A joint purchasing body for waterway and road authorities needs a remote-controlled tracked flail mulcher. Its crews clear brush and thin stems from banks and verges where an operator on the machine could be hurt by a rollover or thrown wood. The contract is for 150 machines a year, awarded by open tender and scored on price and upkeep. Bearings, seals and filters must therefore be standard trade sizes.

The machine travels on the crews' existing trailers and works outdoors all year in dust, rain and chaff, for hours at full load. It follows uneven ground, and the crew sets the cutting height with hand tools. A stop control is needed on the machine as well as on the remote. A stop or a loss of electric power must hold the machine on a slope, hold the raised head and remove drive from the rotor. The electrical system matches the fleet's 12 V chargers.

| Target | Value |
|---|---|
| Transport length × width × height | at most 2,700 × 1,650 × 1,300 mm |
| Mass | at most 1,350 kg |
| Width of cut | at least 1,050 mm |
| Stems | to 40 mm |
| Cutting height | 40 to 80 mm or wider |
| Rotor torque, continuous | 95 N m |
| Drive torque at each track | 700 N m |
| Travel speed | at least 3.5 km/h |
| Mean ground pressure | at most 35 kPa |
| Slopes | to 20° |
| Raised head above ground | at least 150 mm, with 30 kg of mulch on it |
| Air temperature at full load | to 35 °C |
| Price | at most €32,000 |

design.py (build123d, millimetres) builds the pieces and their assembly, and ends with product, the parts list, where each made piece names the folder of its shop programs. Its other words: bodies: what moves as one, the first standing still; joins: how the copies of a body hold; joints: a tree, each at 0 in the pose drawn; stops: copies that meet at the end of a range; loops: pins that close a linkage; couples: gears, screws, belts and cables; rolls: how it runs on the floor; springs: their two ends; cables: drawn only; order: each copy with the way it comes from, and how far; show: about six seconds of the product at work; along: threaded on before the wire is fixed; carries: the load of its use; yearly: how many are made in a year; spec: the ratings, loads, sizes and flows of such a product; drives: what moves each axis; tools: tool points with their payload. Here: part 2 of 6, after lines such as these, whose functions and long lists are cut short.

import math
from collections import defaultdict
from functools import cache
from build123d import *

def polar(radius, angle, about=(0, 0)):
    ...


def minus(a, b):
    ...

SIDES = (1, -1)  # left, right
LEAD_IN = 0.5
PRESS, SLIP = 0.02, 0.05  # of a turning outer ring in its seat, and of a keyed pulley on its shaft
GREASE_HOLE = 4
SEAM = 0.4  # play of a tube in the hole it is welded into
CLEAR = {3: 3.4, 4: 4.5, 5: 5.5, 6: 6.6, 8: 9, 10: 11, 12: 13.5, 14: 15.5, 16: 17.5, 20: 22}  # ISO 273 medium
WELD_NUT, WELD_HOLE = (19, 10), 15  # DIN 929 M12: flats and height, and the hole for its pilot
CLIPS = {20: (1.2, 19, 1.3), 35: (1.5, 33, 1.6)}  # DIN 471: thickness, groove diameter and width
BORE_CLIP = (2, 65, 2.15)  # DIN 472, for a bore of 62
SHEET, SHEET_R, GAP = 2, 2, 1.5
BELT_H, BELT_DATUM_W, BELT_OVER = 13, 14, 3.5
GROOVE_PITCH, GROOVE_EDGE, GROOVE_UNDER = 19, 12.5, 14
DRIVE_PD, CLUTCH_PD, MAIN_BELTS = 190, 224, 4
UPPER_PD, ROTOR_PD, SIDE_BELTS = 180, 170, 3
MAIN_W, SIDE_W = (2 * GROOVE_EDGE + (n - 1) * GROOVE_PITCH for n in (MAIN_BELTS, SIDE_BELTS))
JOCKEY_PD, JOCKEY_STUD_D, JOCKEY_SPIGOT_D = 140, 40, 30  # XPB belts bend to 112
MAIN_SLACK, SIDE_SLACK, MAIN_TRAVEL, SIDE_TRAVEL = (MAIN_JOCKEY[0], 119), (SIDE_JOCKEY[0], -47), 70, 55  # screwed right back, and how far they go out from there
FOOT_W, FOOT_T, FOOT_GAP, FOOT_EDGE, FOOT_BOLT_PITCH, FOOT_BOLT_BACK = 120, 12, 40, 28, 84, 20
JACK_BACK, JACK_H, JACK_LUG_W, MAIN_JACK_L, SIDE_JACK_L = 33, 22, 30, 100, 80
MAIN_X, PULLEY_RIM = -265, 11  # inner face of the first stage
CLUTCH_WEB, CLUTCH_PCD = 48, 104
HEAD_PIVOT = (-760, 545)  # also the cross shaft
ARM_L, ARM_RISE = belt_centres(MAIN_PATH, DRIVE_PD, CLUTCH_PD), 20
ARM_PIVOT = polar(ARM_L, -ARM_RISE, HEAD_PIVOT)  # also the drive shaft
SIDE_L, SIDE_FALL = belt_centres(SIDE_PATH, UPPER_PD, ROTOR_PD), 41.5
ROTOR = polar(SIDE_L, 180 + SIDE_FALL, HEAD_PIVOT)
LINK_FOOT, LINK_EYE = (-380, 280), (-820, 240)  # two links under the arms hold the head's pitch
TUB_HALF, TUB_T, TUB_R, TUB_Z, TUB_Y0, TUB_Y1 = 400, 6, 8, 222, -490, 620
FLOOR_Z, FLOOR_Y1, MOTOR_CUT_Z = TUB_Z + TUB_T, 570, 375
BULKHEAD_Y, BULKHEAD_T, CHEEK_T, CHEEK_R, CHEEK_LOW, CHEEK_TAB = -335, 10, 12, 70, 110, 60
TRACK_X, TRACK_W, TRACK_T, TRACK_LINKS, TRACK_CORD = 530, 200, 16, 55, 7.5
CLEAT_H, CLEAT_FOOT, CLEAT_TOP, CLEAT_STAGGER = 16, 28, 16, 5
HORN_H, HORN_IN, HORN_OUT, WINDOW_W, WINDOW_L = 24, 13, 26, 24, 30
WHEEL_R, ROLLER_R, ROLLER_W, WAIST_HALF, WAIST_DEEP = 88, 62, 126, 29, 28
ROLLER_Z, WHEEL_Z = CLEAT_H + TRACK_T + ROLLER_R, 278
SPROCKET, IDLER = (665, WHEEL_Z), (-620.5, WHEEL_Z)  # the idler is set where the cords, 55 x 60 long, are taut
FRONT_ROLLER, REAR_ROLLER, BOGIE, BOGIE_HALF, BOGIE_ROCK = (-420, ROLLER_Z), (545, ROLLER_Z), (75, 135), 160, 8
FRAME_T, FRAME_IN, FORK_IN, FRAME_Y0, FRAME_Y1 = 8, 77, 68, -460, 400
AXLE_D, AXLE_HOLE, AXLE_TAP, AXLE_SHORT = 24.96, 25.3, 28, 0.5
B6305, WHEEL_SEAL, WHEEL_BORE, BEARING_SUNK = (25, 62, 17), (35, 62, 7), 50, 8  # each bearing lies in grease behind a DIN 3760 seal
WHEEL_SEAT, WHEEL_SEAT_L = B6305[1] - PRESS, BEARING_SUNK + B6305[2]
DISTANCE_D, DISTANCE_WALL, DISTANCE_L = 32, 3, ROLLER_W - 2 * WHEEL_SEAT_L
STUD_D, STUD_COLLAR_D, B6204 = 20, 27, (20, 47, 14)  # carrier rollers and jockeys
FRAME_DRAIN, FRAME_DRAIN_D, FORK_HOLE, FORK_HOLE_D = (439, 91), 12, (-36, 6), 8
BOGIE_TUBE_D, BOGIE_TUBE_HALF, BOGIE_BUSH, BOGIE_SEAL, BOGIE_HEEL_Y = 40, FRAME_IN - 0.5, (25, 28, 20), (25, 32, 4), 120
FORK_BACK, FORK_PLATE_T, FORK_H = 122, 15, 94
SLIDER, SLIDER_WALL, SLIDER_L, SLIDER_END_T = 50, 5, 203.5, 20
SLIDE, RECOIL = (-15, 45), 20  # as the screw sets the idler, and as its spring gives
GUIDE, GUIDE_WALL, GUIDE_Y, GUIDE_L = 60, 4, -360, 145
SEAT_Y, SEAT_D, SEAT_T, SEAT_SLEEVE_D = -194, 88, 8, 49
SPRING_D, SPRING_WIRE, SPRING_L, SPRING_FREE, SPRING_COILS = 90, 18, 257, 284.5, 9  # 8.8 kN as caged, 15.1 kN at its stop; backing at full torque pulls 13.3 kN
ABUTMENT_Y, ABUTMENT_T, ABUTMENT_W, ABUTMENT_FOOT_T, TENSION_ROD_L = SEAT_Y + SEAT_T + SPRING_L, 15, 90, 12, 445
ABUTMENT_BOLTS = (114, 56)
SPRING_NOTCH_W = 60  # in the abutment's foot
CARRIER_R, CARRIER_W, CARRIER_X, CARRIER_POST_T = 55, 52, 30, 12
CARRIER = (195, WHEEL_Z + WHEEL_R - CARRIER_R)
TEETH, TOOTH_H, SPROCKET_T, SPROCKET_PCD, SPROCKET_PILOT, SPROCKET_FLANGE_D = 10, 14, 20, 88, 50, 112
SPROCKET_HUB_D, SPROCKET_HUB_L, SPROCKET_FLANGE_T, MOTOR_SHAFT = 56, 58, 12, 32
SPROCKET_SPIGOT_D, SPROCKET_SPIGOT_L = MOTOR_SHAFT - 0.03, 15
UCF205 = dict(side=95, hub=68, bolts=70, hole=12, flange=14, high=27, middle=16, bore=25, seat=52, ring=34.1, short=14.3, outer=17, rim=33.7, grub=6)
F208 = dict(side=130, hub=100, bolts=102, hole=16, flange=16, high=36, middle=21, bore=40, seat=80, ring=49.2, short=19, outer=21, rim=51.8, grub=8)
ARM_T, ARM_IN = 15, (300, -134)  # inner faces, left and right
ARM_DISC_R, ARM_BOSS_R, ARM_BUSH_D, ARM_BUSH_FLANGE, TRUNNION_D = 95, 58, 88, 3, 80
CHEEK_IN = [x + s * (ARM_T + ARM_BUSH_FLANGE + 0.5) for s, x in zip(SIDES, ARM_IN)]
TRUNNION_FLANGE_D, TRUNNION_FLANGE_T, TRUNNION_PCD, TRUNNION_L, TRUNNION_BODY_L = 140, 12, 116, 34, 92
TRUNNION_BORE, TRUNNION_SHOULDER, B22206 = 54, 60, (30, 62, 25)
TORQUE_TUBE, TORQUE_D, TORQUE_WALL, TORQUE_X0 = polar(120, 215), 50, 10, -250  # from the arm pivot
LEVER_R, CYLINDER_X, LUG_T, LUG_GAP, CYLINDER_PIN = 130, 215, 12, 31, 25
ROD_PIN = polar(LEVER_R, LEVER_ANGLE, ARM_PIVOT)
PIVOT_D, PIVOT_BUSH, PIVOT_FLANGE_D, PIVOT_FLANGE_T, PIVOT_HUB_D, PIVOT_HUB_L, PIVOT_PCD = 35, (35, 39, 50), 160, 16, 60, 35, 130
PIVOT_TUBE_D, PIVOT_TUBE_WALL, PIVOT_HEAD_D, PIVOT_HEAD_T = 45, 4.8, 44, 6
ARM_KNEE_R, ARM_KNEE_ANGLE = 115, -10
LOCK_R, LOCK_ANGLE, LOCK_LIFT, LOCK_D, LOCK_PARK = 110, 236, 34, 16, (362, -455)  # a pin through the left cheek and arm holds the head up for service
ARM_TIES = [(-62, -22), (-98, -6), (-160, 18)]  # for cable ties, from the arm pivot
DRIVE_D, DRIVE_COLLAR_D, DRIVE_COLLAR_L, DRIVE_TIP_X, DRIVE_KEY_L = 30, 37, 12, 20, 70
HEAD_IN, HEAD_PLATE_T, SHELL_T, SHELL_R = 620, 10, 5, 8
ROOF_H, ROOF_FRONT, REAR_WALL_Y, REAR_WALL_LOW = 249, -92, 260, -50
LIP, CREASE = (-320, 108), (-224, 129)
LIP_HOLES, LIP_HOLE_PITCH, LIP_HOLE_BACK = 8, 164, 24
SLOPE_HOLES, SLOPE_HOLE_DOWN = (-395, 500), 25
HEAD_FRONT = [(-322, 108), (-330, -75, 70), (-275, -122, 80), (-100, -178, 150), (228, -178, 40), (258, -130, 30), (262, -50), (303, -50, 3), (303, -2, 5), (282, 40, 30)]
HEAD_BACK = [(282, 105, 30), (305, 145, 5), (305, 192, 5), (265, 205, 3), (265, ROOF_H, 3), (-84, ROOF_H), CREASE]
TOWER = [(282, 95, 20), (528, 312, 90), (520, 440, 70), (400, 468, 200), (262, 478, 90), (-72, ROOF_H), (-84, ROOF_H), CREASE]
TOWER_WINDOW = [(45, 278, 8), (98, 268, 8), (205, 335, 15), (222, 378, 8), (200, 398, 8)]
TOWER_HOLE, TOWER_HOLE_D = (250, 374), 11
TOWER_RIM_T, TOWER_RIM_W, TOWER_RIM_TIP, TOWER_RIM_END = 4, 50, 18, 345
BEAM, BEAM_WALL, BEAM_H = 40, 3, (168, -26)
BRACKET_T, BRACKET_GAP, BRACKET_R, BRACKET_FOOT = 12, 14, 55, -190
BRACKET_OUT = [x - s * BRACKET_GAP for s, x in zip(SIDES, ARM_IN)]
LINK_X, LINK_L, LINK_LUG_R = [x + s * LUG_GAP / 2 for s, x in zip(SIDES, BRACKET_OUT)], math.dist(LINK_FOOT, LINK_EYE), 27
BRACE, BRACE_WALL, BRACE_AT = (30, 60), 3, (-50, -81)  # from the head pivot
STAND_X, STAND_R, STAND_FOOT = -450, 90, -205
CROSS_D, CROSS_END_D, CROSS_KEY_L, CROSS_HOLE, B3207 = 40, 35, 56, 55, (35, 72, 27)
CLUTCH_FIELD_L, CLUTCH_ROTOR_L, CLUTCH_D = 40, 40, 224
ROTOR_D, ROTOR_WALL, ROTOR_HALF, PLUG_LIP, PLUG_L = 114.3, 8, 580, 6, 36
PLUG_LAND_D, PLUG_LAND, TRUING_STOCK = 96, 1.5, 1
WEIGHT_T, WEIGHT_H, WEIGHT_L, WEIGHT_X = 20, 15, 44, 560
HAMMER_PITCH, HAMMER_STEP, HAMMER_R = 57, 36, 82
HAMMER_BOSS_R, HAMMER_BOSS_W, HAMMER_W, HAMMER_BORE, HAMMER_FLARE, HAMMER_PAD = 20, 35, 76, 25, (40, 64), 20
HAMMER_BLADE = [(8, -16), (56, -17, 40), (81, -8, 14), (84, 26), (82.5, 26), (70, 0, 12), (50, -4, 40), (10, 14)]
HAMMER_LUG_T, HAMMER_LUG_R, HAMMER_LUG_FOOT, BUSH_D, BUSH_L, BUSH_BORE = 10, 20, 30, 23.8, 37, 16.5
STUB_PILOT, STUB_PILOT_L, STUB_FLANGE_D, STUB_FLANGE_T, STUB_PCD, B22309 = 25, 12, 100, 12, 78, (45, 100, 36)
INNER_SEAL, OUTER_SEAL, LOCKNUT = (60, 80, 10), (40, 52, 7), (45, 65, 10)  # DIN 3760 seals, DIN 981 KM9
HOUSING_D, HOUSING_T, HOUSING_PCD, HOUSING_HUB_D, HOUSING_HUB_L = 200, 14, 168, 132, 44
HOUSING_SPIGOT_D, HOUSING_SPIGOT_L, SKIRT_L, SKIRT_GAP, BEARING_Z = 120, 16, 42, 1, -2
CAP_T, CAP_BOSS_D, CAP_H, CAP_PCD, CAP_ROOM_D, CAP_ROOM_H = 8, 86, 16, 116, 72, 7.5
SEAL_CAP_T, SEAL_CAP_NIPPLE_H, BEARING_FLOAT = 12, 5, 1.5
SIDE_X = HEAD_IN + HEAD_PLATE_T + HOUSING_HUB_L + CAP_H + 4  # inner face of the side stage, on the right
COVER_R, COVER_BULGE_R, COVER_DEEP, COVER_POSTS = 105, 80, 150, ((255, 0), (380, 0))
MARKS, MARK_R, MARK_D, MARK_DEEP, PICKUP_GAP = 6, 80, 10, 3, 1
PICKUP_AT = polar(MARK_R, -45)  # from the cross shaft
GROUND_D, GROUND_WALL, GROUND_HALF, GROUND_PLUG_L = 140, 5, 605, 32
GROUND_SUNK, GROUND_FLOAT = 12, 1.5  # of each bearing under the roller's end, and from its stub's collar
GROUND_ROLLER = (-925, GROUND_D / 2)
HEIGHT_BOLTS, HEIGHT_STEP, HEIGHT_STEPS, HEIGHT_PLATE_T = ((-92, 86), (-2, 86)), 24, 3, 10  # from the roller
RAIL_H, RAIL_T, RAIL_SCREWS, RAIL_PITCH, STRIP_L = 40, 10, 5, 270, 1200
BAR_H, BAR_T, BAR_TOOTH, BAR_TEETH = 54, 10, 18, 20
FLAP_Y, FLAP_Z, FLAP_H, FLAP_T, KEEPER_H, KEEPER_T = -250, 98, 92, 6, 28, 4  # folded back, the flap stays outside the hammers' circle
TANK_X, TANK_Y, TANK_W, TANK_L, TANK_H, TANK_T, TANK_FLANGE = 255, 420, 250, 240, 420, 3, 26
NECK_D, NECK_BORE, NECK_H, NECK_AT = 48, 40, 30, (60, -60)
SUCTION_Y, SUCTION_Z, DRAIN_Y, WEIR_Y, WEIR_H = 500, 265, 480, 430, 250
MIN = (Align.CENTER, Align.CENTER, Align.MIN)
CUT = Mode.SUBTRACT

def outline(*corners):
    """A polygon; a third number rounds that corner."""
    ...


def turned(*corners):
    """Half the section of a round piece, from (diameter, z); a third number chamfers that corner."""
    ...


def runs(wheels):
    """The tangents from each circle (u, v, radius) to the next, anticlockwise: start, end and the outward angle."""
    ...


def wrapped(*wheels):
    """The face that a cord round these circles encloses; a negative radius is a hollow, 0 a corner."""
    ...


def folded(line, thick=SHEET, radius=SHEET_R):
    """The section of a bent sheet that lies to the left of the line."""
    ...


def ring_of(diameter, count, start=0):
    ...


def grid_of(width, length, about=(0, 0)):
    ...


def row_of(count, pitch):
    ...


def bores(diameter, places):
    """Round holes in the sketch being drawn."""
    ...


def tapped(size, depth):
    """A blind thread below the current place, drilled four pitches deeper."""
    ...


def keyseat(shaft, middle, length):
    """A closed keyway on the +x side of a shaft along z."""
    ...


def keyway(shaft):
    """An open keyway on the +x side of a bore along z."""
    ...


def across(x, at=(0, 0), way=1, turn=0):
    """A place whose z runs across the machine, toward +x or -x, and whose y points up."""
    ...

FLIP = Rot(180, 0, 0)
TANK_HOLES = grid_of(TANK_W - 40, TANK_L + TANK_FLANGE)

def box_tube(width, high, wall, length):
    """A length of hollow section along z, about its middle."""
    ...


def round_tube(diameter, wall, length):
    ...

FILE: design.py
@cache
def make_distance_tube():
    """Carries the axle bolts' squeeze from one inner ring to the other."""
    return round_tube(DISTANCE_D, DISTANCE_WALL, DISTANCE_L)


def spacer(half):
    """Between a bearing and a plate, with the seal's lip on it. It is 0.1 short until the axle bolts draw the plates in."""
    length, bore = half - ROLLER_W / 2 + BEARING_SUNK - 0.1, B6305[0] + 0.1
    with BuildPart() as ring:
        revolve(turned((bore, 0, LEAD_IN), (WHEEL_SEAL[0], 0, 1), (WHEEL_SEAL[0], length), (bore, length)))
    return ring.part


@cache
def make_long_spacer():
    return spacer(FRAME_IN)


@cache
def make_short_spacer():
    return spacer(FORK_IN)


@cache
def make_bogie_plate():
    """Rocks until a heel meets the frame's top. Origin: the pivot."""
    low = ROLLER_Z - BOGIE[1]
    heel = (TUB_Z - BOGIE[1] - BOGIE_HEEL_Y * math.sin(math.radians(BOGIE_ROCK))) / math.cos(math.radians(BOGIE_ROCK))
    half = [(60, -45, 80), (BOGIE_HALF + 10, low - 32, 30), (BOGIE_HALF + 50, low + 5, 20), (BOGIE_HEEL_Y + 12, 5, 15), (BOGIE_HEEL_Y, heel), (BOGIE_HEEL_Y - 25, heel), (70, 32, 15)]
    with BuildPart() as side:
        with BuildSketch():
            add(outline(*half, *[(-c[0], *c[1:]) for c in half[::-1]]))
            bores(AXLE_HOLE, [(-BOGIE_HALF, low), (BOGIE_HALF, low)])
            bores(BOGIE_TUBE_D + SEAM, [(0, 0)])
        extrude(amount=FRAME_T)
    return side.part


@cache
def make_bogie_tube():
    """A bush and a seal go into each end; the bushes' seats are bored after the plates are welded on."""
    half, seal = BOGIE_TUBE_HALF, BOGIE_TUBE_HALF - BOGIE_SEAL[2]
    seat = seal - BOGIE_BUSH[2]
    end = [(BOGIE_BUSH[0] + 1, seat), (BOGIE_BUSH[1], seat), (BOGIE_BUSH[1], seal, LEAD_IN), (BOGIE_SEAL[1], seal), (BOGIE_SEAL[1], half, LEAD_IN), (BOGIE_TUBE_D, half, LEAD_IN)]
    with BuildPart() as tube:
        revolve(turned(*end, *[(c[0], -c[1], *c[2:]) for c in end[::-1]]))
    return tube.part


@cache
def make_fork_arm():
    """Origin: the idler's axis."""
    with BuildPart() as arm:
        with BuildSketch():
            add(outline((-55, -36, 20), (FORK_BACK, -36), (FORK_BACK, FORK_H - 36), (-55, 22, 20)))
            bores(AXLE_HOLE, [(0, 0)])
            bores(FORK_HOLE_D, [FORK_HOLE])
        extrude(amount=FRAME_T)
    return arm.part


@cache
def make_fork_back():
    with BuildPart() as back:
        extrude(outline((-FORK_IN, -36), (FORK_IN, -36), (FORK_IN, FORK_H - 40), (-FORK_IN, FORK_H - 40)), FORK_PLATE_T)
    return back.part


@cache
def make_slider():
    return box_tube(SLIDER, SLIDER, SLIDER_WALL, SLIDER_L)


@cache
def make_slider_end():
    """The tension screw's nut."""
    with BuildPart() as end:
        with BuildSketch():
            RectangleRounded(SLIDER - SLIDER_WALL, SLIDER - SLIDER_WALL, SLIDER_WALL)
            bores(20, [(0, 0)])  # M20
        extrude(amount=SLIDER_END_T)
    return end.part


@cache
def make_guide():
    return box_tube(GUIDE, GUIDE, GUIDE_WALL, GUIDE_L)


@cache
def make_guide_foot():
    with BuildPart() as foot:
        with BuildSketch():
            RectangleRounded(GUIDE - 12, GUIDE_L, 3)
        extrude(amount=WHEEL_Z - GUIDE / 2 - FLOOR_Z)
    return foot.part


@cache
def make_abutment_foot():
    """Spreads the spring's moment to both sides of the frame; a notch clears the spring's last coils."""
    with BuildPart() as foot:
        with BuildSketch():
            RectangleRounded(2 * FRAME_IN, ABUTMENT_W, 3)
            bores(CLEAR[12], grid_of(*ABUTMENT_BOLTS))
            with Locations((0, -ABUTMENT_W / 2)):
                RectangleRounded(SPRING_NOTCH_W, ABUTMENT_W - ABUTMENT_T, 4, mode=CUT)
        extrude(amount=ABUTMENT_FOOT_T)
    return foot.part


@cache
def make_abutment():
    """The tension screw passes through it. Origin: the screw's axis."""
    low = FLOOR_Z + ABUTMENT_FOOT_T - WHEEL_Z
    with BuildPart() as wall:
        with BuildSketch():
            add(outline((-ABUTMENT_W / 2, low), (ABUTMENT_W / 2, low), (SEAT_D / 2, SEAT_D / 2, 10), (-SEAT_D / 2, SEAT_D / 2, 10)))
            bores(CLEAR[20], [(0, 0)])
        extrude(amount=ABUTMENT_T)
    return wall.part


@cache
def make_spring_seat():
    """The tension screw turns in it; its sleeve guides the spring and ends the recoil."""
    end = SEAT_T + SPRING_L - RECOIL
    with BuildPart() as seat:
        revolve(turned((21, 0), (SEAT_D, 0, LEAD_IN), (SEAT_D, SEAT_T, LEAD_IN), (SEAT_SLEEVE_D, SEAT_T), (SEAT_SLEEVE_D, end, 2), (21, end)))
    return seat.part


@cache
def make_recoil_spring():
    with BuildPart() as spring:
        Cylinder(SPRING_D / 2, SPRING_L, align=MIN)
        Hole(SPRING_D / 2 - SPRING_WIRE)
    return spring.part


@cache
def make_carrier_post():
    low = FLOOR_Z - CARRIER[1]
    with BuildPart() as post:
        with BuildSketch():
            add(wrapped((0, 0, 24), (-40, low, 0), (40, low, 0)))
            bores(STUD_D + SEAM, [(0, 0)])
        extrude(amount=CARRIER_POST_T)
    return post.part


CARRIER_COLLAR = 5


@cache
def make_carrier_axle():
    """Welded into the post. Origin: the roller's inner face."""
    with BuildPart() as stub:
        revolve(turned((0, -CARRIER_COLLAR - CARRIER_POST_T), (STUD_D, -CARRIER_COLLAR - CARRIER_POST_T, 1), (STUD_D, -CARRIER_COLLAR), (STUD_COLLAR_D, -CARRIER_COLLAR), (STUD_COLLAR_D, 0), (STUD_D, 0), (STUD_D, CARRIER_W, 1), (0, CARRIER_W)))
        with Locations((0, 0, CARRIER_W)):
            tapped(12, AXLE_TAP)
    return stub.part


@cache
def make_carrier_roller():
    """Its seats are tighter than in steel, and it is shut in between its two bearings."""
    seat, bore = B6204[2], B6204[1] - 0.09
    with BuildPart() as roller:
        revolve(turned((40, seat), (bore, seat), (bore, 0, LEAD_IN), (2 * CARRIER_R, 0, 4), (2 * CARRIER_R, CARRIER_W, 4), (bore, CARRIER_W, LEAD_IN), (bore, CARRIER_W - seat), (40, CARRIER_W - seat)))
    return roller.part


TRACK_WHEELS = [(*SPROCKET, WHEEL_R), (*IDLER, WHEEL_R), (*FRONT_ROLLER, ROLLER_R), (*REAR_ROLLER, ROLLER_R)]


@cache
def make_sprocket():
    """Its teeth stand in the track's windows and its rim carries the steel cores."""
    with BuildPart() as wheel:
        with BuildSketch():
            Circle(WHEEL_R)
            with PolarLocations(WHEEL_R, TEETH):
                add(outline((-3, -13), (TOOTH_H, -6, 4), (TOOTH_H, 6, 4), (-3, 13)))
            bores(SPROCKET_PILOT + SEAM, [(0, 0)])
            bores(CLEAR[10], ring_of(SPROCKET_PCD, 6, 30))
        extrude(amount=SPROCKET_T)
    return wheel.part


@cache
def make_sprocket_hub():
    """Keyed on the motor's shaft; its bore also centres the stub. Origin: the face that the sprocket lies on."""
    with BuildPart() as hub:
        revolve(turned((MOTOR_SHAFT, -SPROCKET_HUB_L, LEAD_IN), (SPROCKET_HUB_D, -SPROCKET_HUB_L, 1), (SPROCKET_HUB_D, -SPROCKET_FLANGE_T), (SPROCKET_FLANGE_D, -SPROCKET_FLANGE_T, 1), (SPROCKET_FLANGE_D, 0, 1),
                       (SPROCKET_PILOT, 0), (SPROCKET_PILOT, SPROCKET_T - 0.5, 1), (MOTOR_SHAFT, SPROCKET_T - 0.5, LEAD_IN)))
        keyway(MOTOR_SHAFT)
        with PolarLocations(SPROCKET_PCD / 2, 6, 30):
            Hole(5)  # M10
    return hub.part


SPROCKET_STUB_L = FRAME_IN + FRAME_T - SPROCKET_T / 2 - 2


@cache
def make_sprocket_stub():
    """Carries the sprocket's outer side in the UCF205. Origin: the face that the sprocket lies on."""
    collar = SPROCKET_STUB_L + 2 - UCF205["middle"] + UCF205["short"] - UCF205["ring"]
    with BuildPart() as stub:
        revolve(turned((0, -SPROCKET_SPIGOT_L), (SPROCKET_SPIGOT_D, -SPROCKET_SPIGOT_L, 1), (SPROCKET_SPIGOT_D, 0), (SPROCKET_FLANGE_D, 0, 1), (SPROCKET_FLANGE_D, SPROCKET_FLANGE_T, 1),
                       (33, SPROCKET_FLANGE_T), (33, collar), (UCF205["bore"], collar), (UCF205["bore"], SPROCKET_STUB_L, 1), (0, SPROCKET_STUB_L)))
        with PolarLocations(SPROCKET_PCD / 2, 6, 30):
            Hole(CLEAR[10] / 2)
    return stub.part


def track_stations(shift):
    """For each link, a place on the track's inner face whose x points outward; shift is in links, from the first tooth."""
    legs, path = runs(TRACK_WHEELS), []
    for (start, end, out), wheel, (_, _, next_out) in zip(legs, [*TRACK_WHEELS[1:], TRACK_WHEELS[0]], [*legs[1:], legs[0]]):
        turn = (next_out - out) % 360
        path.append((math.dist(start, end), lambda f, a=start, b=end, o=out: Pos(a[0] + f * (b[0] - a[0]), a[1] + f * (b[1] - a[1])) * Rot(0, 0, o)))
        path.append((math.radians(turn) * (wheel[2] + TRACK_CORD), lambda f, w=wheel, o=out, t=turn: Pos(*polar(w[2], o + f * t, w)) * Rot(0, 0, o + f * t)))
    whole, places = sum(length for length, _ in path), []
    for k in range(TRACK_LINKS):
        left = (k + shift) % TRACK_LINKS * whole / TRACK_LINKS
        for length, place in path:
            if left <= length:
                places.append(place(left / length))
                break
            left -= length
    return places


@cache
def make_track():
    """Rubber on steel cords and cores: staggered cleats outside, two rows of horns inside, a window for each tooth."""
    cleat = outline((TRACK_T - 4, -CLEAT_FOOT / 2), (TRACK_T + CLEAT_H + 0.5, -CLEAT_TOP / 2), (TRACK_T + CLEAT_H + 0.5, CLEAT_TOP / 2), (TRACK_T - 4, CLEAT_FOOT / 2))
    horn = outline((3, -11), (3, 11), (-HORN_H, 6), (-HORN_H, -6))
    with BuildPart() as track:
        with BuildSketch():
            add(wrapped(*[(y, z, r + TRACK_T) for y, z, r in TRACK_WHEELS]))
            add(wrapped(*TRACK_WHEELS), mode=CUT)
        extrude(amount=TRACK_W / 2, both=True)
        with BuildSketch():
            with Locations(*track_stations(0)):
                Rectangle(3 * TRACK_T, WINDOW_L)
        extrude(amount=WINDOW_W / 2, both=True, mode=CUT)
        for s in SIDES:
            with BuildSketch(Plane.XY.offset(s * (WINDOW_W / 2 + 2))):
                with Locations(*track_stations(0.5 + s * CLEAT_STAGGER / 60)):
                    add(cleat)
                add(wrapped(*[(y, z, r + TRACK_T + CLEAT_H) for y, z, r in TRACK_WHEELS]), mode=Mode.INTERSECT)
            extrude(amount=s * (TRACK_W - WINDOW_W - 4) / 2)
            with BuildSketch(Plane.XY.offset(s * HORN_IN)):
                with Locations(*track_stations(0.5)):
                    add(horn)
            extrude(amount=s * (HORN_OUT - HORN_IN))
    return track.part


# ---------------------------------------------------------------- arms and lift
DISC = minus(HEAD_PIVOT, ARM_PIVOT)
LEVER = minus(ROD_PIN, ARM_PIVOT)
PIVOT_HOLES = ring_of(PIVOT_PCD, 4, 45)
MAIN_WAY = 180 - ARM_RISE


def on_stage(stage, way, about=(0, 0)):
    """A point along and beside a belt stage that runs this way."""
    return polar(stage[1], way + 90, polar(stage[0], way, about))


def jockey_seat(stage, way):
    """A place in a stage's plate under its jockey, whose y points the way that tightens the belts."""
    return Pos(*on_stage(stage, way)) * Rot(0, 0, way + 180 * (stage[1] < 0))


FOOT_BOLTS = [(x, -FOOT_BOLT_BACK) for x in row_of(2, FOOT_BOLT_PITCH)]


@cache
def make_arm():
    """Dips under the nose, so that it clears the hood at full lift. Origin: the arm pivot."""
    lock = polar(LOCK_R, LOCK_ANGLE)
    with BuildPart() as arm:
        with BuildSketch():
            add(wrapped((*DISC, ARM_DISC_R), (*TORQUE_TUBE, 45), (*lock, 22), (0, 0, ARM_BOSS_R), (-82, 44, -22), (*polar(ARM_KNEE_R, ARM_KNEE_ANGLE, DISC), 36)))
            bores(ARM_BUSH_D, [(0, 0)])
            bores(TORQUE_D + SEAM, [TORQUE_TUBE])
            bores(PIVOT_HUB_D + SEAM, [DISC])
            bores(CLEAR[14], [(DISC[0] + u, DISC[1] + v) for u, v in PIVOT_HOLES])
            bores(CLEAR[6], ARM_TIES)
            bores(LOCK_D + SEAM, [lock])
            with Locations(jockey_seat(MAIN_SLACK, MAIN_WAY)):
                bores(12, FOOT_BOLTS)  # M12
        extrude(amount=ARM_T)
        with Locations(Pos(0, 0, ARM_T / 2) * Rot(-90, 0, 0)):
            Cylinder(3, ARM_BOSS_R + 1, align=MIN, mode=CUT)  # M6, for the grease nipple
    return arm.part


TORQUE_X1 = ARM_IN[0] + ARM_T


@cache
def make_torque_tube():
    return round_tube(TORQUE_D, TORQUE_WALL, TORQUE_X1 - TORQUE_X0)


@cache
def make_lift_lever():
    """Origin: the torque tube's axis."""
    eye = minus(LEVER, TORQUE_TUBE)
    with BuildPart() as lever:
        with BuildSketch():
            add(wrapped((0, 0, 37), (*eye, 27)))
            bores(TORQUE_D + SEAM, [(0, 0)])
            bores(CYLINDER_PIN, [eye])
        extrude(amount=LUG_T)
    return lever.part


@cache
def make_arm_bush():
    """Pressed into the arm from outside, with its grease hole up; its flange takes the side thrust. Pressing closes its bore by 0.08."""
    bore, outside = TRUNNION_D + 0.3, ARM_BUSH_D + 0.09
    with BuildPart() as bush:
        revolve(turned((bore, -ARM_T, LEAD_IN), (outside, -ARM_T, LEAD_IN), (outside, 0), (98, 0), (98, ARM_BUSH_FLANGE), (bore, ARM_BUSH_FLANGE, LEAD_IN)))
        with Locations(Pos(0, 0, -ARM_T / 2) * Rot(-90, 0, 0)):
            Cylinder(GREASE_HOLE / 2, ARM_BOSS_R, align=MIN, mode=CUT)
    return bush.part


JOURNAL_D = TRUNNION_D - 0.04


@cache
def make_left_trunnion():
    """Origin: the cheek's outer face."""
    with BuildPart() as pin:
        revolve(turned((50, -TRUNNION_L, LEAD_IN), (JOURNAL_D, -TRUNNION_L, 1), (JOURNAL_D, 0), (TRUNNION_FLANGE_D, 0, 1), (TRUNNION_FLANGE_D, TRUNNION_FLANGE_T, 1), (50, TRUNNION_FLANGE_T, LEAD_IN)))
        with PolarLocations(TRUNNION_PCD / 2, 4, 45):
            Hole(CLEAR[10] / 2)
    return pin.part


@cache
def make_drive_trunnion():
    """The right arm turns on its outside. Inside, one self-aligning bearing lets the drive shaft take the gearbox's angle. Origin: the cheek's outer face."""
    seat, clip, (_, groove, wide) = B22206[1], TRUNNION_SHOULDER + B22206[2], BORE_CLIP
    with BuildPart() as pin:
        revolve(turned((TRUNNION_BORE, -TRUNNION_L, LEAD_IN), (JOURNAL_D, -TRUNNION_L, 1), (JOURNAL_D, 0), (TRUNNION_FLANGE_D, 0, 1), (TRUNNION_FLANGE_D, TRUNNION_FLANGE_T, 1), (TRUNNION_D, TRUNNION_FLANGE_T),
                       (TRUNNION_D, TRUNNION_BODY_L, 1), (seat, TRUNNION_BODY_L, LEAD_IN), (seat, clip + wide), (groove, clip + wide), (groove, clip), (seat, clip), (seat, TRUNNION_SHOULDER), (TRUNNION_BORE, TRUNNION_SHOULDER)))
        with PolarLocations(TRUNNION_PCD / 2, 4, 45):
            Hole(CLEAR[10] / 2)
    return pin.part


PIN_HALF = LUG_GAP / 2 + LUG_T
PIN_TIP, PIN_D = -PIN_HALF - 0.5, CYLINDER_PIN - 0.1


@cache
def make_cylinder_pin():
    """A head at one end, a thread for the keeper washer's bolt at the other. Origin: its middle."""
    with BuildPart() as pin:
        revolve(turned((0, PIN_TIP), (PIN_D, PIN_TIP, 1), (PIN_D, PIN_HALF), (32, PIN_HALF), (32, PIN_HALF + 4, 1), (0, PIN_HALF + 4)))
        with Locations(Pos(0, 0, PIN_TIP) * FLIP):
            tapped(12, AXLE_TAP)
    return pin.part


@cache
def make_pivot_flange():
    """Holds the head pin's bush. Origin: the arm's outer face."""
    with BuildPart() as flange:
        revolve(turned((PIVOT_BUSH[1], -ARM_T, LEAD_IN), (PIVOT_HUB_D, -ARM_T, 1), (PIVOT_HUB_D, 0), (PIVOT_FLANGE_D, 0, 1), (PIVOT_FLANGE_D, PIVOT_FLANGE_T, 3), (PIVOT_HUB_D + 14, PIVOT_FLANGE_T),
                       (PIVOT_HUB_D, PIVOT_HUB_L), (PIVOT_BUSH[1], PIVOT_HUB_L, LEAD_IN)))
        with Locations(*PIVOT_HOLES):
            Hole(CLEAR[14] / 2)
    return flange.part


PIVOT_SPAN = ARM_IN[0] - ARM_IN[1] + 2 * (ARM_T + PIVOT_HUB_L) + 1


@cache
def make_pivot_pin():
    """Origin: under its head."""
    d, (_, groove, wide) = PIVOT_D - 0.1, CLIPS[PIVOT_D]
    with BuildPart() as pin:
        revolve(turned((0, -PIVOT_SPAN - 7), (d, -PIVOT_SPAN - 7, 2), (d, -PIVOT_SPAN - wide), (groove, -PIVOT_SPAN - wide), (groove, -PIVOT_SPAN), (d, -PIVOT_SPAN), (d, 0), (PIVOT_HEAD_D, 0),
                       (PIVOT_HEAD_D, PIVOT_HEAD_T, 1), (0, PIVOT_HEAD_T)))
        with Locations(Pos(d / 2, 0, -PIVOT_SPAN / 2) * Rot(0, 90, 0)):
            tapped(8, 14)
    return pin.part

# ---------------------------------------------------------------- belt drive
def pulley_rim(datum, grooves):
    """The corners of an SPB rim, from z = 0 up."""
    lean = math.tan(math.radians(17 if datum <= 190 else 19))
    top, root = BELT_DATUM_W / 2 + BELT_OVER * lean, BELT_DATUM_W / 2 - GROOVE_UNDER * lean
    outer, inner = datum + 2 * BELT_OVER, datum - 2 * GROOVE_UNDER
    middles = [GROOVE_EDGE + k * GROOVE_PITCH for k in range(grooves)]
    return [(outer, 0, 1), *[c for z in middles for c in ((outer, z - top), (inner, z - root), (inner, z + root), (outer, z + top))], (outer, middles[-1] + GROOVE_EDGE, 1)]


def pulley(datum, grooves, bore):
    """Keyed over its whole width. Origin: the face against the shaft's shoulder."""
    rim = pulley_rim(datum, grooves)
    with BuildPart() as wheel:
        revolve(turned((bore, 0, LEAD_IN), *rim, (bore, rim[-1][1], LEAD_IN)))
        keyway(bore)
    return wheel.part


@cache
def make_drive_pulley():
    return pulley(DRIVE_PD, MAIN_BELTS, DRIVE_D)


@cache
def make_upper_pulley():
    """The speed pickup counts the marks drilled in its back."""
    with BuildPart() as wheel:
        add(pulley(UPPER_PD, SIDE_BELTS, CROSS_END_D))
        with Locations(*[Pos(u, v) * FLIP for u, v in ring_of(2 * MARK_R, MARKS)]):
            Hole(MARK_D / 2, MARK_DEEP)
    return wheel.part


@cache
def make_rotor_pulley():
    return pulley(ROTOR_PD, SIDE_BELTS, CROSS_END_D)


@cache
def make_clutch_pulley():
    """Idles on a 3207 bearing and is screwed to the clutch's armature. Origin: its closed face."""
    dish, seat = CLUTCH_PD - 2 * (GROOVE_UNDER + PULLEY_RIM), CLUTCH_WEB - B3207[2]
    with BuildPart() as wheel:
        revolve(turned((62, 0, 4), *pulley_rim(CLUTCH_PD, MAIN_BELTS), (dish, MAIN_W, 1), (dish, CLUTCH_WEB), (B3207[1] - PRESS, CLUTCH_WEB, LEAD_IN), (B3207[1] - PRESS, seat), (62, seat)))
        with PolarLocations(CLUTCH_PCD / 2, 6):
            Hole(CLEAR[8] / 2)
    return wheel.part


def jockey_wheel(grooves):
    """Runs inside a stage's slack run and pushes it outward, so that the belts bend one way only."""
    rim, seat, deep = pulley_rim(JOCKEY_PD, grooves), B6204[1] - PRESS, B6204[2]
    end = [(40, deep), (seat, deep), (seat, 0, LEAD_IN)]
    with BuildPart() as wheel:
        revolve(turned(*end, *rim, *[(c[0], rim[-1][1] - c[1], *c[2:]) for c in end[::-1]]))
    return wheel.part


@cache
def make_jockey():
    return jockey_wheel(MAIN_BELTS)


@cache
def make_side_jockey():
    return jockey_wheel(SIDE_BELTS)


LONG_STUD_L = ARM_IN[1] - ARM_T - FOOT_T - MAIN_X
SHORT_STUD_L = SIDE_X - HEAD_IN - HEAD_PLATE_T - FOOT_T


def jockey_stud(length, wheel):
    """Welded into its foot from both sides. Origin: the jockey's inner face."""
    (_, groove, wide), back = CLIPS[STUD_D], 3 - length - FOOT_T
    with BuildPart() as stud:
        revolve(turned((0, back), (JOCKEY_SPIGOT_D, back, 1), (JOCKEY_SPIGOT_D, -length), (JOCKEY_STUD_D, -length), (JOCKEY_STUD_D, -4, 1), (STUD_COLLAR_D, -4), (STUD_COLLAR_D, 0), (STUD_D, 0),
                       (STUD_D, wheel), (groove, wheel), (groove, wheel + wide), (STUD_D, wheel + wide), (STUD_D, wheel + 5, 1), (0, wheel + 5)))
    return stud.part


@cache
def make_long_stud():
    return jockey_stud(LONG_STUD_L, MAIN_W)


@cache
def make_short_stud():
    return jockey_stud(SHORT_STUD_L, SIDE_W)


@cache
def make_jockey_foot():
    """Its slotted legs straddle the jack screw's lug, and two bolts clamp them. Origin: the stud."""
    end = -FOOT_BOLT_BACK - MAIN_TRAVEL - 20
    half = [(FOOT_GAP / 2, -FOOT_EDGE, 4), (FOOT_GAP / 2, end, 4), (FOOT_W / 2, end, 14), (FOOT_W / 2, 0, 14), (FOOT_GAP / 2, FOOT_EDGE, 14)]
    with BuildPart() as foot:
        with BuildSketch():
            add(outline(*half, *[(-c[0], *c[1:]) for c in half[::-1]]))
            bores(JOCKEY_SPIGOT_D + SEAM, [(0, 0)])
            with Locations(*[(x, y - MAIN_TRAVEL / 2) for x, y in FOOT_BOLTS]):
                SlotCenterToCenter(MAIN_TRAVEL, CLEAR[12], rotation=90, mode=CUT)
        extrude(amount=FOOT_T)
    return foot.part


@cache
def make_jack_lug():
    """The jack screw's nut. Origin: the screw's axis."""
    half = JACK_LUG_W / 2
    with BuildPart() as lug:
        with BuildSketch():
            add(outline((-half, -JACK_H), (half, -JACK_H), (half, half, 8), (-half, half, 8)))
            bores(10, [(0, 0)])  # M10
        extrude(amount=LUG_T)
    return lug.part


DRIVE_BEARING_X = CHEEK_IN[1] - CHEEK_T - TRUNNION_SHOULDER  # the bearing's inner face
DRIVE_TIP, DRIVE_PULLEY = DRIVE_BEARING_X - DRIVE_TIP_X, DRIVE_BEARING_X - MAIN_X
DRIVE_END = DRIVE_PULLEY + MAIN_W - 1
DRIVE_KEYS = (DRIVE_TIP + 45, DRIVE_PULLEY + MAIN_W / 2 - 0.5)


@cache
def make_drive_shaft():
    """Slides in the gearbox's hollow shaft; its end bolt clamps pulley, spacer and bearing to the collar. Origin: the collar's face against the bearing."""
    slip, seat = DRIVE_D - SLIP, B22206[2]
    with BuildPart() as shaft:
        revolve(turned((0, DRIVE_TIP), (slip, DRIVE_TIP, 1), (slip, -DRIVE_COLLAR_L - 6), (DRIVE_COLLAR_D, -DRIVE_COLLAR_L), (DRIVE_COLLAR_D, 0), (DRIVE_D, 0), (DRIVE_D, seat), (slip, seat + 2),
                       (slip, DRIVE_END, LEAD_IN), (0, DRIVE_END)))
        for middle in DRIVE_KEYS:
            keyseat(DRIVE_D, middle, DRIVE_KEY_L)
        with Locations((0, 0, DRIVE_END)):
            tapped(12, AXLE_TAP)
    return shaft.part


@cache
def make_pulley_spacer():
    length, bore = DRIVE_PULLEY - B22206[2], DRIVE_D + 0.2
    with BuildPart() as ring:
        revolve(turned((bore, 0), (DRIVE_COLLAR_D, 0), (DRIVE_COLLAR_D, length), (bore, length, 0.3)))
    return ring.part


CLUTCH_X = STAND_X + CLUTCH_FIELD_L + 1  # the shoulder that the clutch's rotor sits against
CROSS_BODY_L = CLUTCH_X + SIDE_X
CROSS_TIP, CROSS_END = CLUTCH_X - (MAIN_X - CLUTCH_WEB + B3207[2]) + 1, CROSS_BODY_L + SIDE_W - 1
CROSS_KEYS = (-35, CROSS_BODY_L + SIDE_W / 2 - 0.5)


@cache
def make_cross_shaft():
    """Origin: the shoulder at the clutch; z points to the side stage."""
    with BuildPart() as shaft:
        revolve(turned((0, CROSS_TIP), (CROSS_END_D, CROSS_TIP, 1), (CROSS_END_D, 0), (CROSS_D, 0, LEAD_IN), (CROSS_D, CROSS_BODY_L, LEAD_IN), (CROSS_END_D - SLIP, CROSS_BODY_L), (CROSS_END_D - SLIP, CROSS_END, 1), (0, CROSS_END)))
        for middle in CROSS_KEYS:
            keyseat(CROSS_END_D, middle, CROSS_KEY_L)
        with Locations(Pos(0, 0, CROSS_END), Pos(0, 0, CROSS_TIP) * FLIP):
            tapped(12, AXLE_TAP)
    return shaft.part


END_WASHER_D, END_WASHER_T = 46, 6


@cache
def make_end_washer():
    with BuildPart() as washer:
        with BuildSketch():
            Circle(END_WASHER_D / 2)
            bores(13, [(0, 0)])
        extrude(amount=END_WASHER_T)
    return washer.part


# ---------------------------------------------------------------- head
UPPER = minus(HEAD_PIVOT, ROTOR)
HOUSING_HOLES = ring_of(HOUSING_PCD, 6, 0)
HEIGHT_HOLES = [(GROUND_ROLLER[0] + y - ROTOR[0], GROUND_ROLLER[1] + z - ROTOR[1]) for y, z in HEIGHT_BOLTS]
UCF_HOLES = ring_of(F208["bolts"] * math.sqrt(2), 4)
POST_HOLES = [on_stage(at, SIDE_FALL) for at in COVER_POSTS]
COVER = [(0, 0, COVER_R), (SIDE_SLACK[0], SIDE_SLACK[1] - SIDE_TRAVEL, COVER_BULGE_R), (SIDE_L, 0, COVER_R)]


def head_side(*back):
    with BuildSketch() as side:
        add(outline(*HEAD_FRONT, *back))
        bores(HOUSING_SPIGOT_D + SEAM, [(0, 0)])
        bores(WELD_HOLE, HOUSING_HOLES)
        bores(10, HEIGHT_HOLES)  # M10
    return side.sketch


@cache
def make_side_plate():
    with BuildPart() as side:
        extrude(head_side(*HEAD_BACK), HEAD_PLATE_T)
    return side.part


@cache
def make_drive_plate():
    """The right side plate, which rises to carry the cross shaft."""
    with BuildPart() as side:
        with BuildSketch():
            add(head_side(*TOWER))
            add(wrapped(*[(*on_stage(wheel, SIDE_FALL), wheel[2]) for wheel in COVER[1:]]))  # backs the belt cover
            add(outline(*TOWER_WINDOW), mode=CUT)
            bores(CROSS_HOLE, [UPPER])
            bores(TOWER_HOLE_D, [TOWER_HOLE])
            bores(CLEAR[14], [(UPPER[0] + u, UPPER[1] + v) for u, v in UCF_HOLES])
            with Locations(jockey_seat(SIDE_SLACK, SIDE_FALL)):
                bores(12, FOOT_BOLTS)  # M12
            bores(10, [*POST_HOLES, *HEIGHT_HOLES])  # M10
            bores(12, [(UPPER[0] + PICKUP_AT[0], UPPER[1] + PICKUP_AT[1])])  # M12 x 1
        extrude(amount=HEAD_PLATE_T)
    return side.part


@cache
def make_tower_rim():
    """Stiffens the drive plate's front edge; it narrows toward the foot."""
    rear, knee, foot = TOWER[3], TOWER[4], TOWER[5]
    end = (TOWER_RIM_END, knee[1] + (rear[1] - knee[1]) * (TOWER_RIM_END - knee[0]) / (rear[0] - knee[0]))
    rise = math.degrees(math.atan2(knee[1] - foot[1], knee[0] - foot[0]))
    slope = Plane((*foot, 0), x_dir=(*polar(1, rise), 0), z_dir=(*polar(1, rise - 90), 0))
    with BuildPart() as rim:
        extrude(folded([end, knee[:2], foot], TOWER_RIM_T, knee[2] - TOWER_RIM_T), TOWER_RIM_W)
        extrude(slope * outline((0, 0), (300, 0), (0, TOWER_RIM_W - TOWER_RIM_TIP)), TOWER_RIM_T, mode=CUT)
    return rim.part


@cache
def make_head_roof():
    """Top and rear wall."""
    with BuildPart() as roof:
        extrude(folded([(REAR_WALL_Y, REAR_WALL_LOW), (REAR_WALL_Y, ROOF_H), (ROOF_FRONT, ROOF_H)], SHELL_T, SHELL_R), HEAD_IN, both=True)
    return roof.part


@cache
def make_head_front():
    """Slope and lip; it tucks under the roof's edge. The holes in the lip are for a chain curtain."""
    top = (ROOF_FRONT + 5, ROOF_H - SHELL_T)
    with BuildPart() as front:
        extrude(folded([top, CREASE, LIP], SHELL_T, SHELL_R), HEAD_IN, both=True)
        for edge, back, row in ((LIP, LIP_HOLE_BACK, row_of(LIP_HOLES, LIP_HOLE_PITCH)), (top, SLOPE_HOLE_DOWN, SLOPE_HOLES)):
            way = math.degrees(math.atan2(CREASE[1] - edge[1], CREASE[0] - edge[0]))
            with Locations(*[Plane((*polar(back, way, edge), x), z_dir=(*polar(1, way + 90), 0)) for x in row]):
                Cylinder(CLEAR[8] / 2, 3 * SHELL_T, mode=CUT)
    return front.part


@cache
def make_head_beam():
    return box_tube(BEAM, BEAM, BEAM_WALL, 2 * HEAD_IN)


# The shell's back and the links' eyes, from the head pivot
(WALL_Y, WALL_TOP), EYE = minus((REAR_WALL_Y, ROOF_H), UPPER), minus(LINK_EYE, HEAD_PIVOT)
UPPER_BEAM, LOWER_BEAM = (z - UPPER[1] for z in BEAM_H)
BAY_TOP, BAY_LOW = UPPER_BEAM - BEAM / 2, LOWER_BEAM + BEAM / 2
LINK_LUG = [(WALL_Y + BEAM, BAY_TOP, 0), (WALL_Y, BAY_TOP, 0), (WALL_Y, BAY_LOW, 0), (WALL_Y + BEAM, BAY_LOW, 0), (*EYE, LINK_LUG_R)]


def bracket_sketch(foot, radius, *below):
    """Stands on the head's roof and upper beam. Origin: the head pivot."""
    beam = UPPER_BEAM + BEAM / 2
    return wrapped((0, 0, radius), (foot, WALL_TOP + 6, 0), (foot, WALL_TOP, 0), (WALL_Y, WALL_TOP, 0), (WALL_Y, beam, 0), (WALL_Y + BEAM, beam, 0), *below)


@cache
def make_head_bracket():
    """Runs on down the rear wall to a link's pin."""
    with BuildPart() as bracket:
        with BuildSketch():
            add(bracket_sketch(BRACKET_FOOT, BRACKET_R, *LINK_LUG))
            bores(PIVOT_TUBE_D + SEAM, [(0, 0)])
            bores(CYLINDER_PIN, [EYE])
        extrude(amount=BRACKET_T)
    return bracket.part


@cache
def make_link_lug():
    """Stands between the head's beams and holds the other end of a link's pin. Origin: the head pivot."""
    with BuildPart() as lug:
        with BuildSketch():
            add(wrapped(*LINK_LUG))
            bores(CYLINDER_PIN, [EYE])
        extrude(amount=LUG_T)
    return lug.part


@cache
def make_shaft_stand():
    """Carries the cross shaft's inner bearing, one of whose bolts keeps the clutch's field from turning."""
    with BuildPart() as stand:
        with BuildSketch():
            add(bracket_sketch(STAND_FOOT, STAND_R))
            bores(CROSS_HOLE, [(0, 0)])
            bores(CLEAR[14], UCF_HOLES)
        extrude(amount=BRACKET_T)
    return stand.part


PIVOT_TUBE_L, ARM_MID = ARM_IN[0] - ARM_IN[1] - 2, sum(ARM_IN) / 2
BRACE_L = BRACKET_OUT[0] - BRACKET_OUT[1] - 2 * BRACKET_T


@cache
def make_pivot_tube():
    """An M8 screw through its back keeps the head pin from turning."""
    with BuildPart() as tube:
        add(round_tube(PIVOT_TUBE_D, PIVOT_TUBE_WALL, PIVOT_TUBE_L))
        with Locations(Rot(0, 90, 0)):
            Cylinder(CLEAR[8] / 2, PIVOT_TUBE_D, align=MIN, mode=CUT)
    return tube.part


@cache
def make_brace():
    return box_tube(*BRACE, BRACE_WALL, BRACE_L)


RAIL_HOLES = [(x, 0) for x in row_of(RAIL_SCREWS, RAIL_PITCH)]


@cache
def make_rail():
    """Welded inside the shell, once for the shredding bar and once for the flap."""
    with BuildPart() as rail:
        with BuildSketch():
            Rectangle(2 * HEAD_IN, RAIL_H)
            bores(10, RAIL_HOLES)  # M10
        extrude(amount=RAIL_T)
    return rail.part


@cache
def make_shredding_bar():
    top, pitch = RAIL_H / 2 - 5, STRIP_L / BAR_TEETH
    teeth = [c for x in row_of(BAR_TEETH, pitch) for c in ((x - pitch / 2, top - BAR_H + BAR_TOOTH), (x - 8, top - BAR_H), (x + 8, top - BAR_H))]
    with BuildPart() as bar:
        with BuildSketch():
            add(outline(*teeth, (STRIP_L / 2, top - BAR_H + BAR_TOOTH), (STRIP_L / 2, top), (-STRIP_L / 2, top)))
            bores(CLEAR[10], RAIL_HOLES)
        extrude(amount=BAR_T)
    return bar.part


@cache
def make_flap():
    with BuildPart() as flap:
        with BuildSketch():
            with Locations((0, (KEEPER_H - FLAP_H) / 2)):
                RectangleRounded(STRIP_L, FLAP_H, 5)
            bores(CLEAR[10], RAIL_HOLES)
        extrude(amount=FLAP_T)
    return flap.part


@cache
def make_flap_keeper():
    with BuildPart() as keeper:
        with BuildSketch():
            RectangleRounded(STRIP_L, KEEPER_H, 3)
            bores(CLEAR[10], RAIL_HOLES)
        extrude(amount=KEEPER_T)
    return keeper.part


@cache
def make_cover_band():
    """A strip rolled round both pulleys and the jockey; its ends meet in the upper run. Origin: the rotor's axis."""
    with BuildPart() as band:
        with BuildSketch():
            add(wrapped(*COVER))
            add(wrapped(*[(u, v, r - SHEET) for u, v, r in COVER]), mode=CUT)
            with Locations((SIDE_L / 2, COVER_R)):
                Rectangle(0.5, 4 * SHEET, mode=CUT)
        extrude(amount=COVER_DEEP)
    return band.part


@cache
def make_cover_face():
    with BuildPart() as face:
        with BuildSketch():
            add(wrapped(*COVER))
            bores(CLEAR[10], COVER_POSTS)
            with Locations(*[(SIDE_L / 2 + u, v) for u in row_of(7, 30) for v in (-60, 60)]):  # the belts' heat gets out
                SlotOverall(50, 8, rotation=90, mode=CUT)
        extrude(amount=SHEET)
    return face.part


# ---------------------------------------------------------------- rotor
@cache
def make_rotor_tube():
    return round_tube(ROTOR_D, ROTOR_WALL, 2 * ROTOR_HALF)


def rotor_plug_blank(stock=TRUING_STOCK):
    """As it is welded into the tube's end, with stock on its land and in its bore."""
    fit, bore = ROTOR_D - 2 * ROTOR_WALL - SEAM, STUB_PILOT - 3 * stock
    with BuildPart() as plug:
        revolve(turned((bore, -PLUG_L), (fit, -PLUG_L, 2), (fit, -PLUG_LIP), (ROTOR_D, -PLUG_LIP), (ROTOR_D, -PLUG_LAND, 1), (PLUG_LAND_D, -PLUG_LAND), (PLUG_LAND_D, stock), (bore, stock)))
    return plug.part


@cache
def make_rotor_plug():
    """Land, pilot bore and threads are cut true to the drum after it is welded and straightened. Origin: the face that the stub is screwed to."""
    with BuildPart() as plug:
        add(rotor_plug_blank(0))
        with PolarLocations(STUB_PCD / 2, 6, 30):
            tapped(10, 22)
    return plug.part


@cache
def make_balance_weight():
    """Two at each end, drawn opposite each other. They are moved round the spun drum until it meets ISO 21940 G16, and then welded. Origin: the rotor's axis."""
    with BuildPart() as weight:
        with BuildSketch():
            Circle(ROTOR_D / 2 + WEIGHT_H)
            bores(ROTOR_D, [(0, 0)])
            Rectangle(ROTOR_D, WEIGHT_L, align=(Align.MIN, Align.CENTER), mode=Mode.INTERSECT)
        extrude(amount=WEIGHT_T)
    return weight.part


STUB_BACK = ROTOR_HALF + PLUG_LIP - HEAD_IN - HEAD_PLATE_T
NUT_Z = BEARING_Z + B22309[2]
STUB_NOSE, STUB_PULLEY = NUT_Z + LOCKNUT[2] + 2, SIDE_X - HEAD_IN - HEAD_PLATE_T
STUB_END, STUB_KEY = STUB_PULLEY + SIDE_W - 1, STUB_PULLEY + SIDE_W / 2 - 0.5
STUB_SEAT_D = B22309[0] + 0.01


def stub_corners(shift=0):
    """Pilot, flange, seal land, k6 bearing seat, relief and M45 x 1.5 thread. Origin: the side plate's outer face."""
    seat, start, nut = STUB_SEAT_D, BEARING_Z + shift, NUT_Z + shift
    pilot, tip = STUB_PILOT - 0.02, STUB_BACK - STUB_PILOT_L
    return [(0, tip), (pilot, tip, 1), (pilot, STUB_BACK), (STUB_FLANGE_D, STUB_BACK, 1), (STUB_FLANGE_D, STUB_BACK + STUB_FLANGE_T, 1), (INNER_SEAL[0], STUB_BACK + STUB_FLANGE_T),
            (INNER_SEAL[0], start, 1.5), (seat, start), (seat, nut - 2), (42.6, nut - 2), (42.6, nut + 1), (LOCKNUT[0], nut + 1), (LOCKNUT[0], STUB_NOSE + shift, 1)]


@cache
def make_free_stub():
    with BuildPart() as stub:
        revolve(turned(*stub_corners(BEARING_FLOAT), (0, STUB_NOSE + BEARING_FLOAT)))
        with PolarLocations(STUB_PCD / 2, 6, 30):
            Hole(CLEAR[10] / 2)
    return stub.part


@cache
def make_drive_stub():
    with BuildPart() as stub:
        revolve(turned(*stub_corners(), (OUTER_SEAL[0], STUB_NOSE), (OUTER_SEAL[0], STUB_PULLEY, LEAD_IN), (CROSS_END_D - SLIP, STUB_PULLEY), (CROSS_END_D - SLIP, STUB_END, 1), (0, STUB_END)))
        with PolarLocations(STUB_PCD / 2, 6, 30):
            Hole(CLEAR[10] / 2)
        keyseat(CROSS_END_D, STUB_KEY, CROSS_KEY_L)
        with Locations((0, 0, STUB_END)):
            tapped(12, AXLE_TAP)
    return stub.part


@cache
def make_bearing_housing():
    """Seats the 22309 from outside and its seal from inside; a skirt over the stub's flange keeps wire and stalks from the seal. Origin: the side plate's outer face."""
    seal, skirt = INNER_SEAL[2] - HOUSING_SPIGOT_L, STUB_FLANGE_D + 2 * SKIRT_GAP
    with BuildPart() as housing:
        revolve(turned((INNER_SEAL[1], -HOUSING_SPIGOT_L, LEAD_IN), (skirt, -HOUSING_SPIGOT_L), (skirt, -SKIRT_L, LEAD_IN), (HOUSING_SPIGOT_D, -SKIRT_L, 1),
                       (HOUSING_SPIGOT_D, 0), (HOUSING_D, 0, 1), (HOUSING_D, HOUSING_T, 3), (HOUSING_HUB_D + 6, HOUSING_T),
                       (HOUSING_HUB_D, HOUSING_T + 6), (HOUSING_HUB_D, HOUSING_HUB_L, 1), (B22309[1], HOUSING_HUB_L, 1), (B22309[1], BEARING_Z), (74, BEARING_Z), (74, seal), (INNER_SEAL[1], seal)))
        with Locations(*HOUSING_HOLES):
            Hole(CLEAR[12] / 2)
        with Locations((0, 0, HOUSING_HUB_L)):
            with PolarLocations(CAP_PCD / 2, 4, 45):
                tapped(6, 16)
    return housing.part


BLIND_SPIGOT = HOUSING_HUB_L - NUT_Z - 2 * BEARING_FLOAT


def cap(spigot, thick, *inside):
    with BuildPart() as cover:
        revolve(turned((88, -spigot), (B22309[1] - 0.1, -spigot, 1), (B22309[1] - 0.1, 0), (HOUSING_HUB_D, 0, LEAD_IN), (HOUSING_HUB_D, thick, 2), (CAP_BOSS_D, thick), (CAP_BOSS_D, CAP_H, 2), *inside,
                       (CAP_ROOM_D, CAP_ROOM_H), (CAP_ROOM_D, 0), (88, 0)))
        with PolarLocations(CAP_PCD / 2, 4, 45):
            Hole(CLEAR[6] / 2)
    return cover.part


@cache
def make_blind_cap():
    """Lets its bearing float both ways; the grease nipple sits in its middle."""
    return cap(BLIND_SPIGOT, CAP_T, (56, CAP_H), (56, CAP_H - 2), (6, CAP_H - 2), (6, CAP_ROOM_H))


SEAL_CAP_NIPPLE = Pos(0, HOUSING_HUB_D / 2, SEAL_CAP_NIPPLE_H) * Rot(-90, 0, 0)


@cache
def make_seal_cap():
    """Locates the drive side's bearing and holds the outer seal; grease comes in through its rim."""
    with BuildPart() as cover:
        add(cap(HOUSING_HUB_L - NUT_Z, SEAL_CAP_T, (OUTER_SEAL[1], CAP_H, LEAD_IN), (OUTER_SEAL[1], CAP_H - OUTER_SEAL[2]), (46, CAP_H - OUTER_SEAL[2]), (46, CAP_ROOM_H)))
        with Locations(SEAL_CAP_NIPPLE):
            tapped(6, 8)
            Hole(GREASE_HOLE / 2, (HOUSING_HUB_D - CAP_ROOM_D) / 2 + 1)
    return cover.part


@cache
def make_hammer_lug():
    """Origin: the hammer's bolt; x points away from the rotor."""
    with BuildPart() as lug:
        with BuildSketch():
            add(wrapped((0, 0, HAMMER_LUG_R), (-HAMMER_R / 2, HAMMER_LUG_FOOT, 0), (-HAMMER_R / 2, -HAMMER_LUG_FOOT, 0)))
            bores(ROTOR_D, [(-HAMMER_R, 0)])
            bores(BUSH_BORE, [(0, 0)])
        extrude(amount=HAMMER_LUG_T)
    return lug.part


def hammer_blank():
    """The casting: a boss, and a blade that flares and hooks forward to a bevelled edge."""
    root, wide = HAMMER_FLARE
    with BuildPart() as hammer:
        with BuildSketch():
            add(wrapped((0, 0, HAMMER_BOSS_R), (-HAMMER_BOSS_R, HAMMER_PAD / 2, 0), (-HAMMER_BOSS_R, -HAMMER_PAD / 2, 0)))  # flat at the gate
            add(outline(*HAMMER_BLADE))
        extrude(amount=HAMMER_W / 2, both=True)
        for s in SIDES:
            extrude(Plane.XZ * outline((-root, s * HAMMER_BOSS_W / 2), (root, s * HAMMER_BOSS_W / 2, 20), (wide, s * HAMMER_W / 2), (-root, s * HAMMER_W / 2)), HAMMER_W, both=True, mode=CUT)
    return hammer.part


@cache
def make_hammer():
    """Weighed into sets that match within 5 g."""
    with BuildPart() as hammer:
        add(hammer_blank())
        Hole(HAMMER_BORE / 2)
    return hammer.part


@cache
def make_hardened_bush():
    """Clamped by an M16 bolt: each hammer swings on one."""
    with BuildPart() as bush:
        revolve(turned((BUSH_BORE, 0), (BUSH_D, 0, LEAD_IN), (BUSH_D, BUSH_L, LEAD_IN), (BUSH_BORE, BUSH_L)))
    return bush.part


# ---------------------------------------------------------------- ground roller
@cache
def make_ground_tube():
    return round_tube(GROUND_D, GROUND_WALL, 2 * GROUND_HALF)


@cache
def make_ground_plug():
    """Origin: its outer face."""
    fit, deep = GROUND_D - 2 * GROUND_WALL - SEAM, GROUND_SUNK + B6305[2]
    with BuildPart() as plug:
        revolve(turned((WHEEL_BORE, -GROUND_PLUG_L), (fit, -GROUND_PLUG_L, 2), (fit, 0, 1), (WHEEL_SEAT, 0, LEAD_IN), (WHEEL_SEAT, -deep), (WHEEL_BORE, -deep)))
    return plug.part


GROUND_COLLAR = HEAD_IN - HEIGHT_PLATE_T - GROUND_HALF


@cache
def make_ground_stub():
    """Welded into a height plate. It slides in its bearing as the head's width asks, and the seal runs on its collar. Origin: the roller's end."""
    spigot, land, tip, collar, end = B6305[0], WHEEL_SEAL[0], -GROUND_PLUG_L, GROUND_FLOAT - GROUND_SUNK, GROUND_COLLAR + HEIGHT_PLATE_T - 3
    with BuildPart() as stub:
        revolve(turned((0, tip), (AXLE_D, tip, 1), (AXLE_D, collar), (land, collar, 1), (land, GROUND_COLLAR), (spigot, GROUND_COLLAR), (spigot, end, 1), (0, end)))
    return stub.part


@cache
def make_height_plate():
    """Three rows of holes set the cutting height to 30, 60 or 90; its foot shields the roller's seal. Origin: the roller's axis."""
    (front, low), (rear, _) = HEIGHT_BOLTS
    top = low + (HEIGHT_STEPS - 1) * HEIGHT_STEP
    with BuildPart() as side:
        with BuildSketch():
            add(wrapped((0, 0, 38), (rear, top, 22), (front, top, 22), (front, low - 20, 22)))
            bores(B6305[0] + SEAM, [(0, 0)])
            bores(CLEAR[10], [(y, z + k * HEIGHT_STEP) for y, z in HEIGHT_BOLTS for k in range(HEIGHT_STEPS)])
        extrude(amount=HEIGHT_PLATE_T)
    return side.part


# ---------------------------------------------------------------- tanks, battery strap, board
@cache
def make_tank_wall():
    """Two of these angles close a tank all round."""
    x, y = TANK_W / 2, TANK_L / 2
    with BuildPart() as wall:
        extrude(folded([(-x + SHEET, -y), (x, -y), (x, y)]), TANK_H)
    return wall.part


@cache
def make_suction_wall():
    """The oil tank's inner wall, with its outlet below the pumps."""
    with BuildPart() as wall:
        add(make_tank_wall())
        with Locations(across(TANK_W / 2, (SUCTION_Y - TANK_Y, SUCTION_Z - FLOOR_Z - TANK_T))):
            Cylinder(NECK_BORE / 2, 3 * SHEET, mode=CUT)
    return wall.part


@cache
def make_tank_weir():
    """Stands between the oil's return and its outlet; the cut corners let the tank drain."""
    half, corner = TANK_W / 2 - SHEET - SEAM, 20
    with BuildPart() as weir:
        extrude(outline((corner - half, 0), (half - corner, 0), (half, corner), (half, WEIR_H), (-half, WEIR_H), (-half, corner)), SHEET)
    return weir.part


@cache
def make_tank_floor():
    with BuildPart() as floor:
        with BuildSketch():
            RectangleRounded(TANK_W + 8, TANK_L + 2 * TANK_FLANGE, 5)
            bores(CLEAR[6], TANK_HOLES)
            bores(WELD_HOLE, [(0, DRAIN_Y - TANK_Y)])
        extrude(amount=TANK_T)
    return floor.part


TANK_UNIT_HOLES = ring_of(76, 4, 45)
TANK_UNIT_AT, TANK_UNIT_BORE, TANK_RING_D, TANK_RING_T = (-50, -60), 56, 92, 10
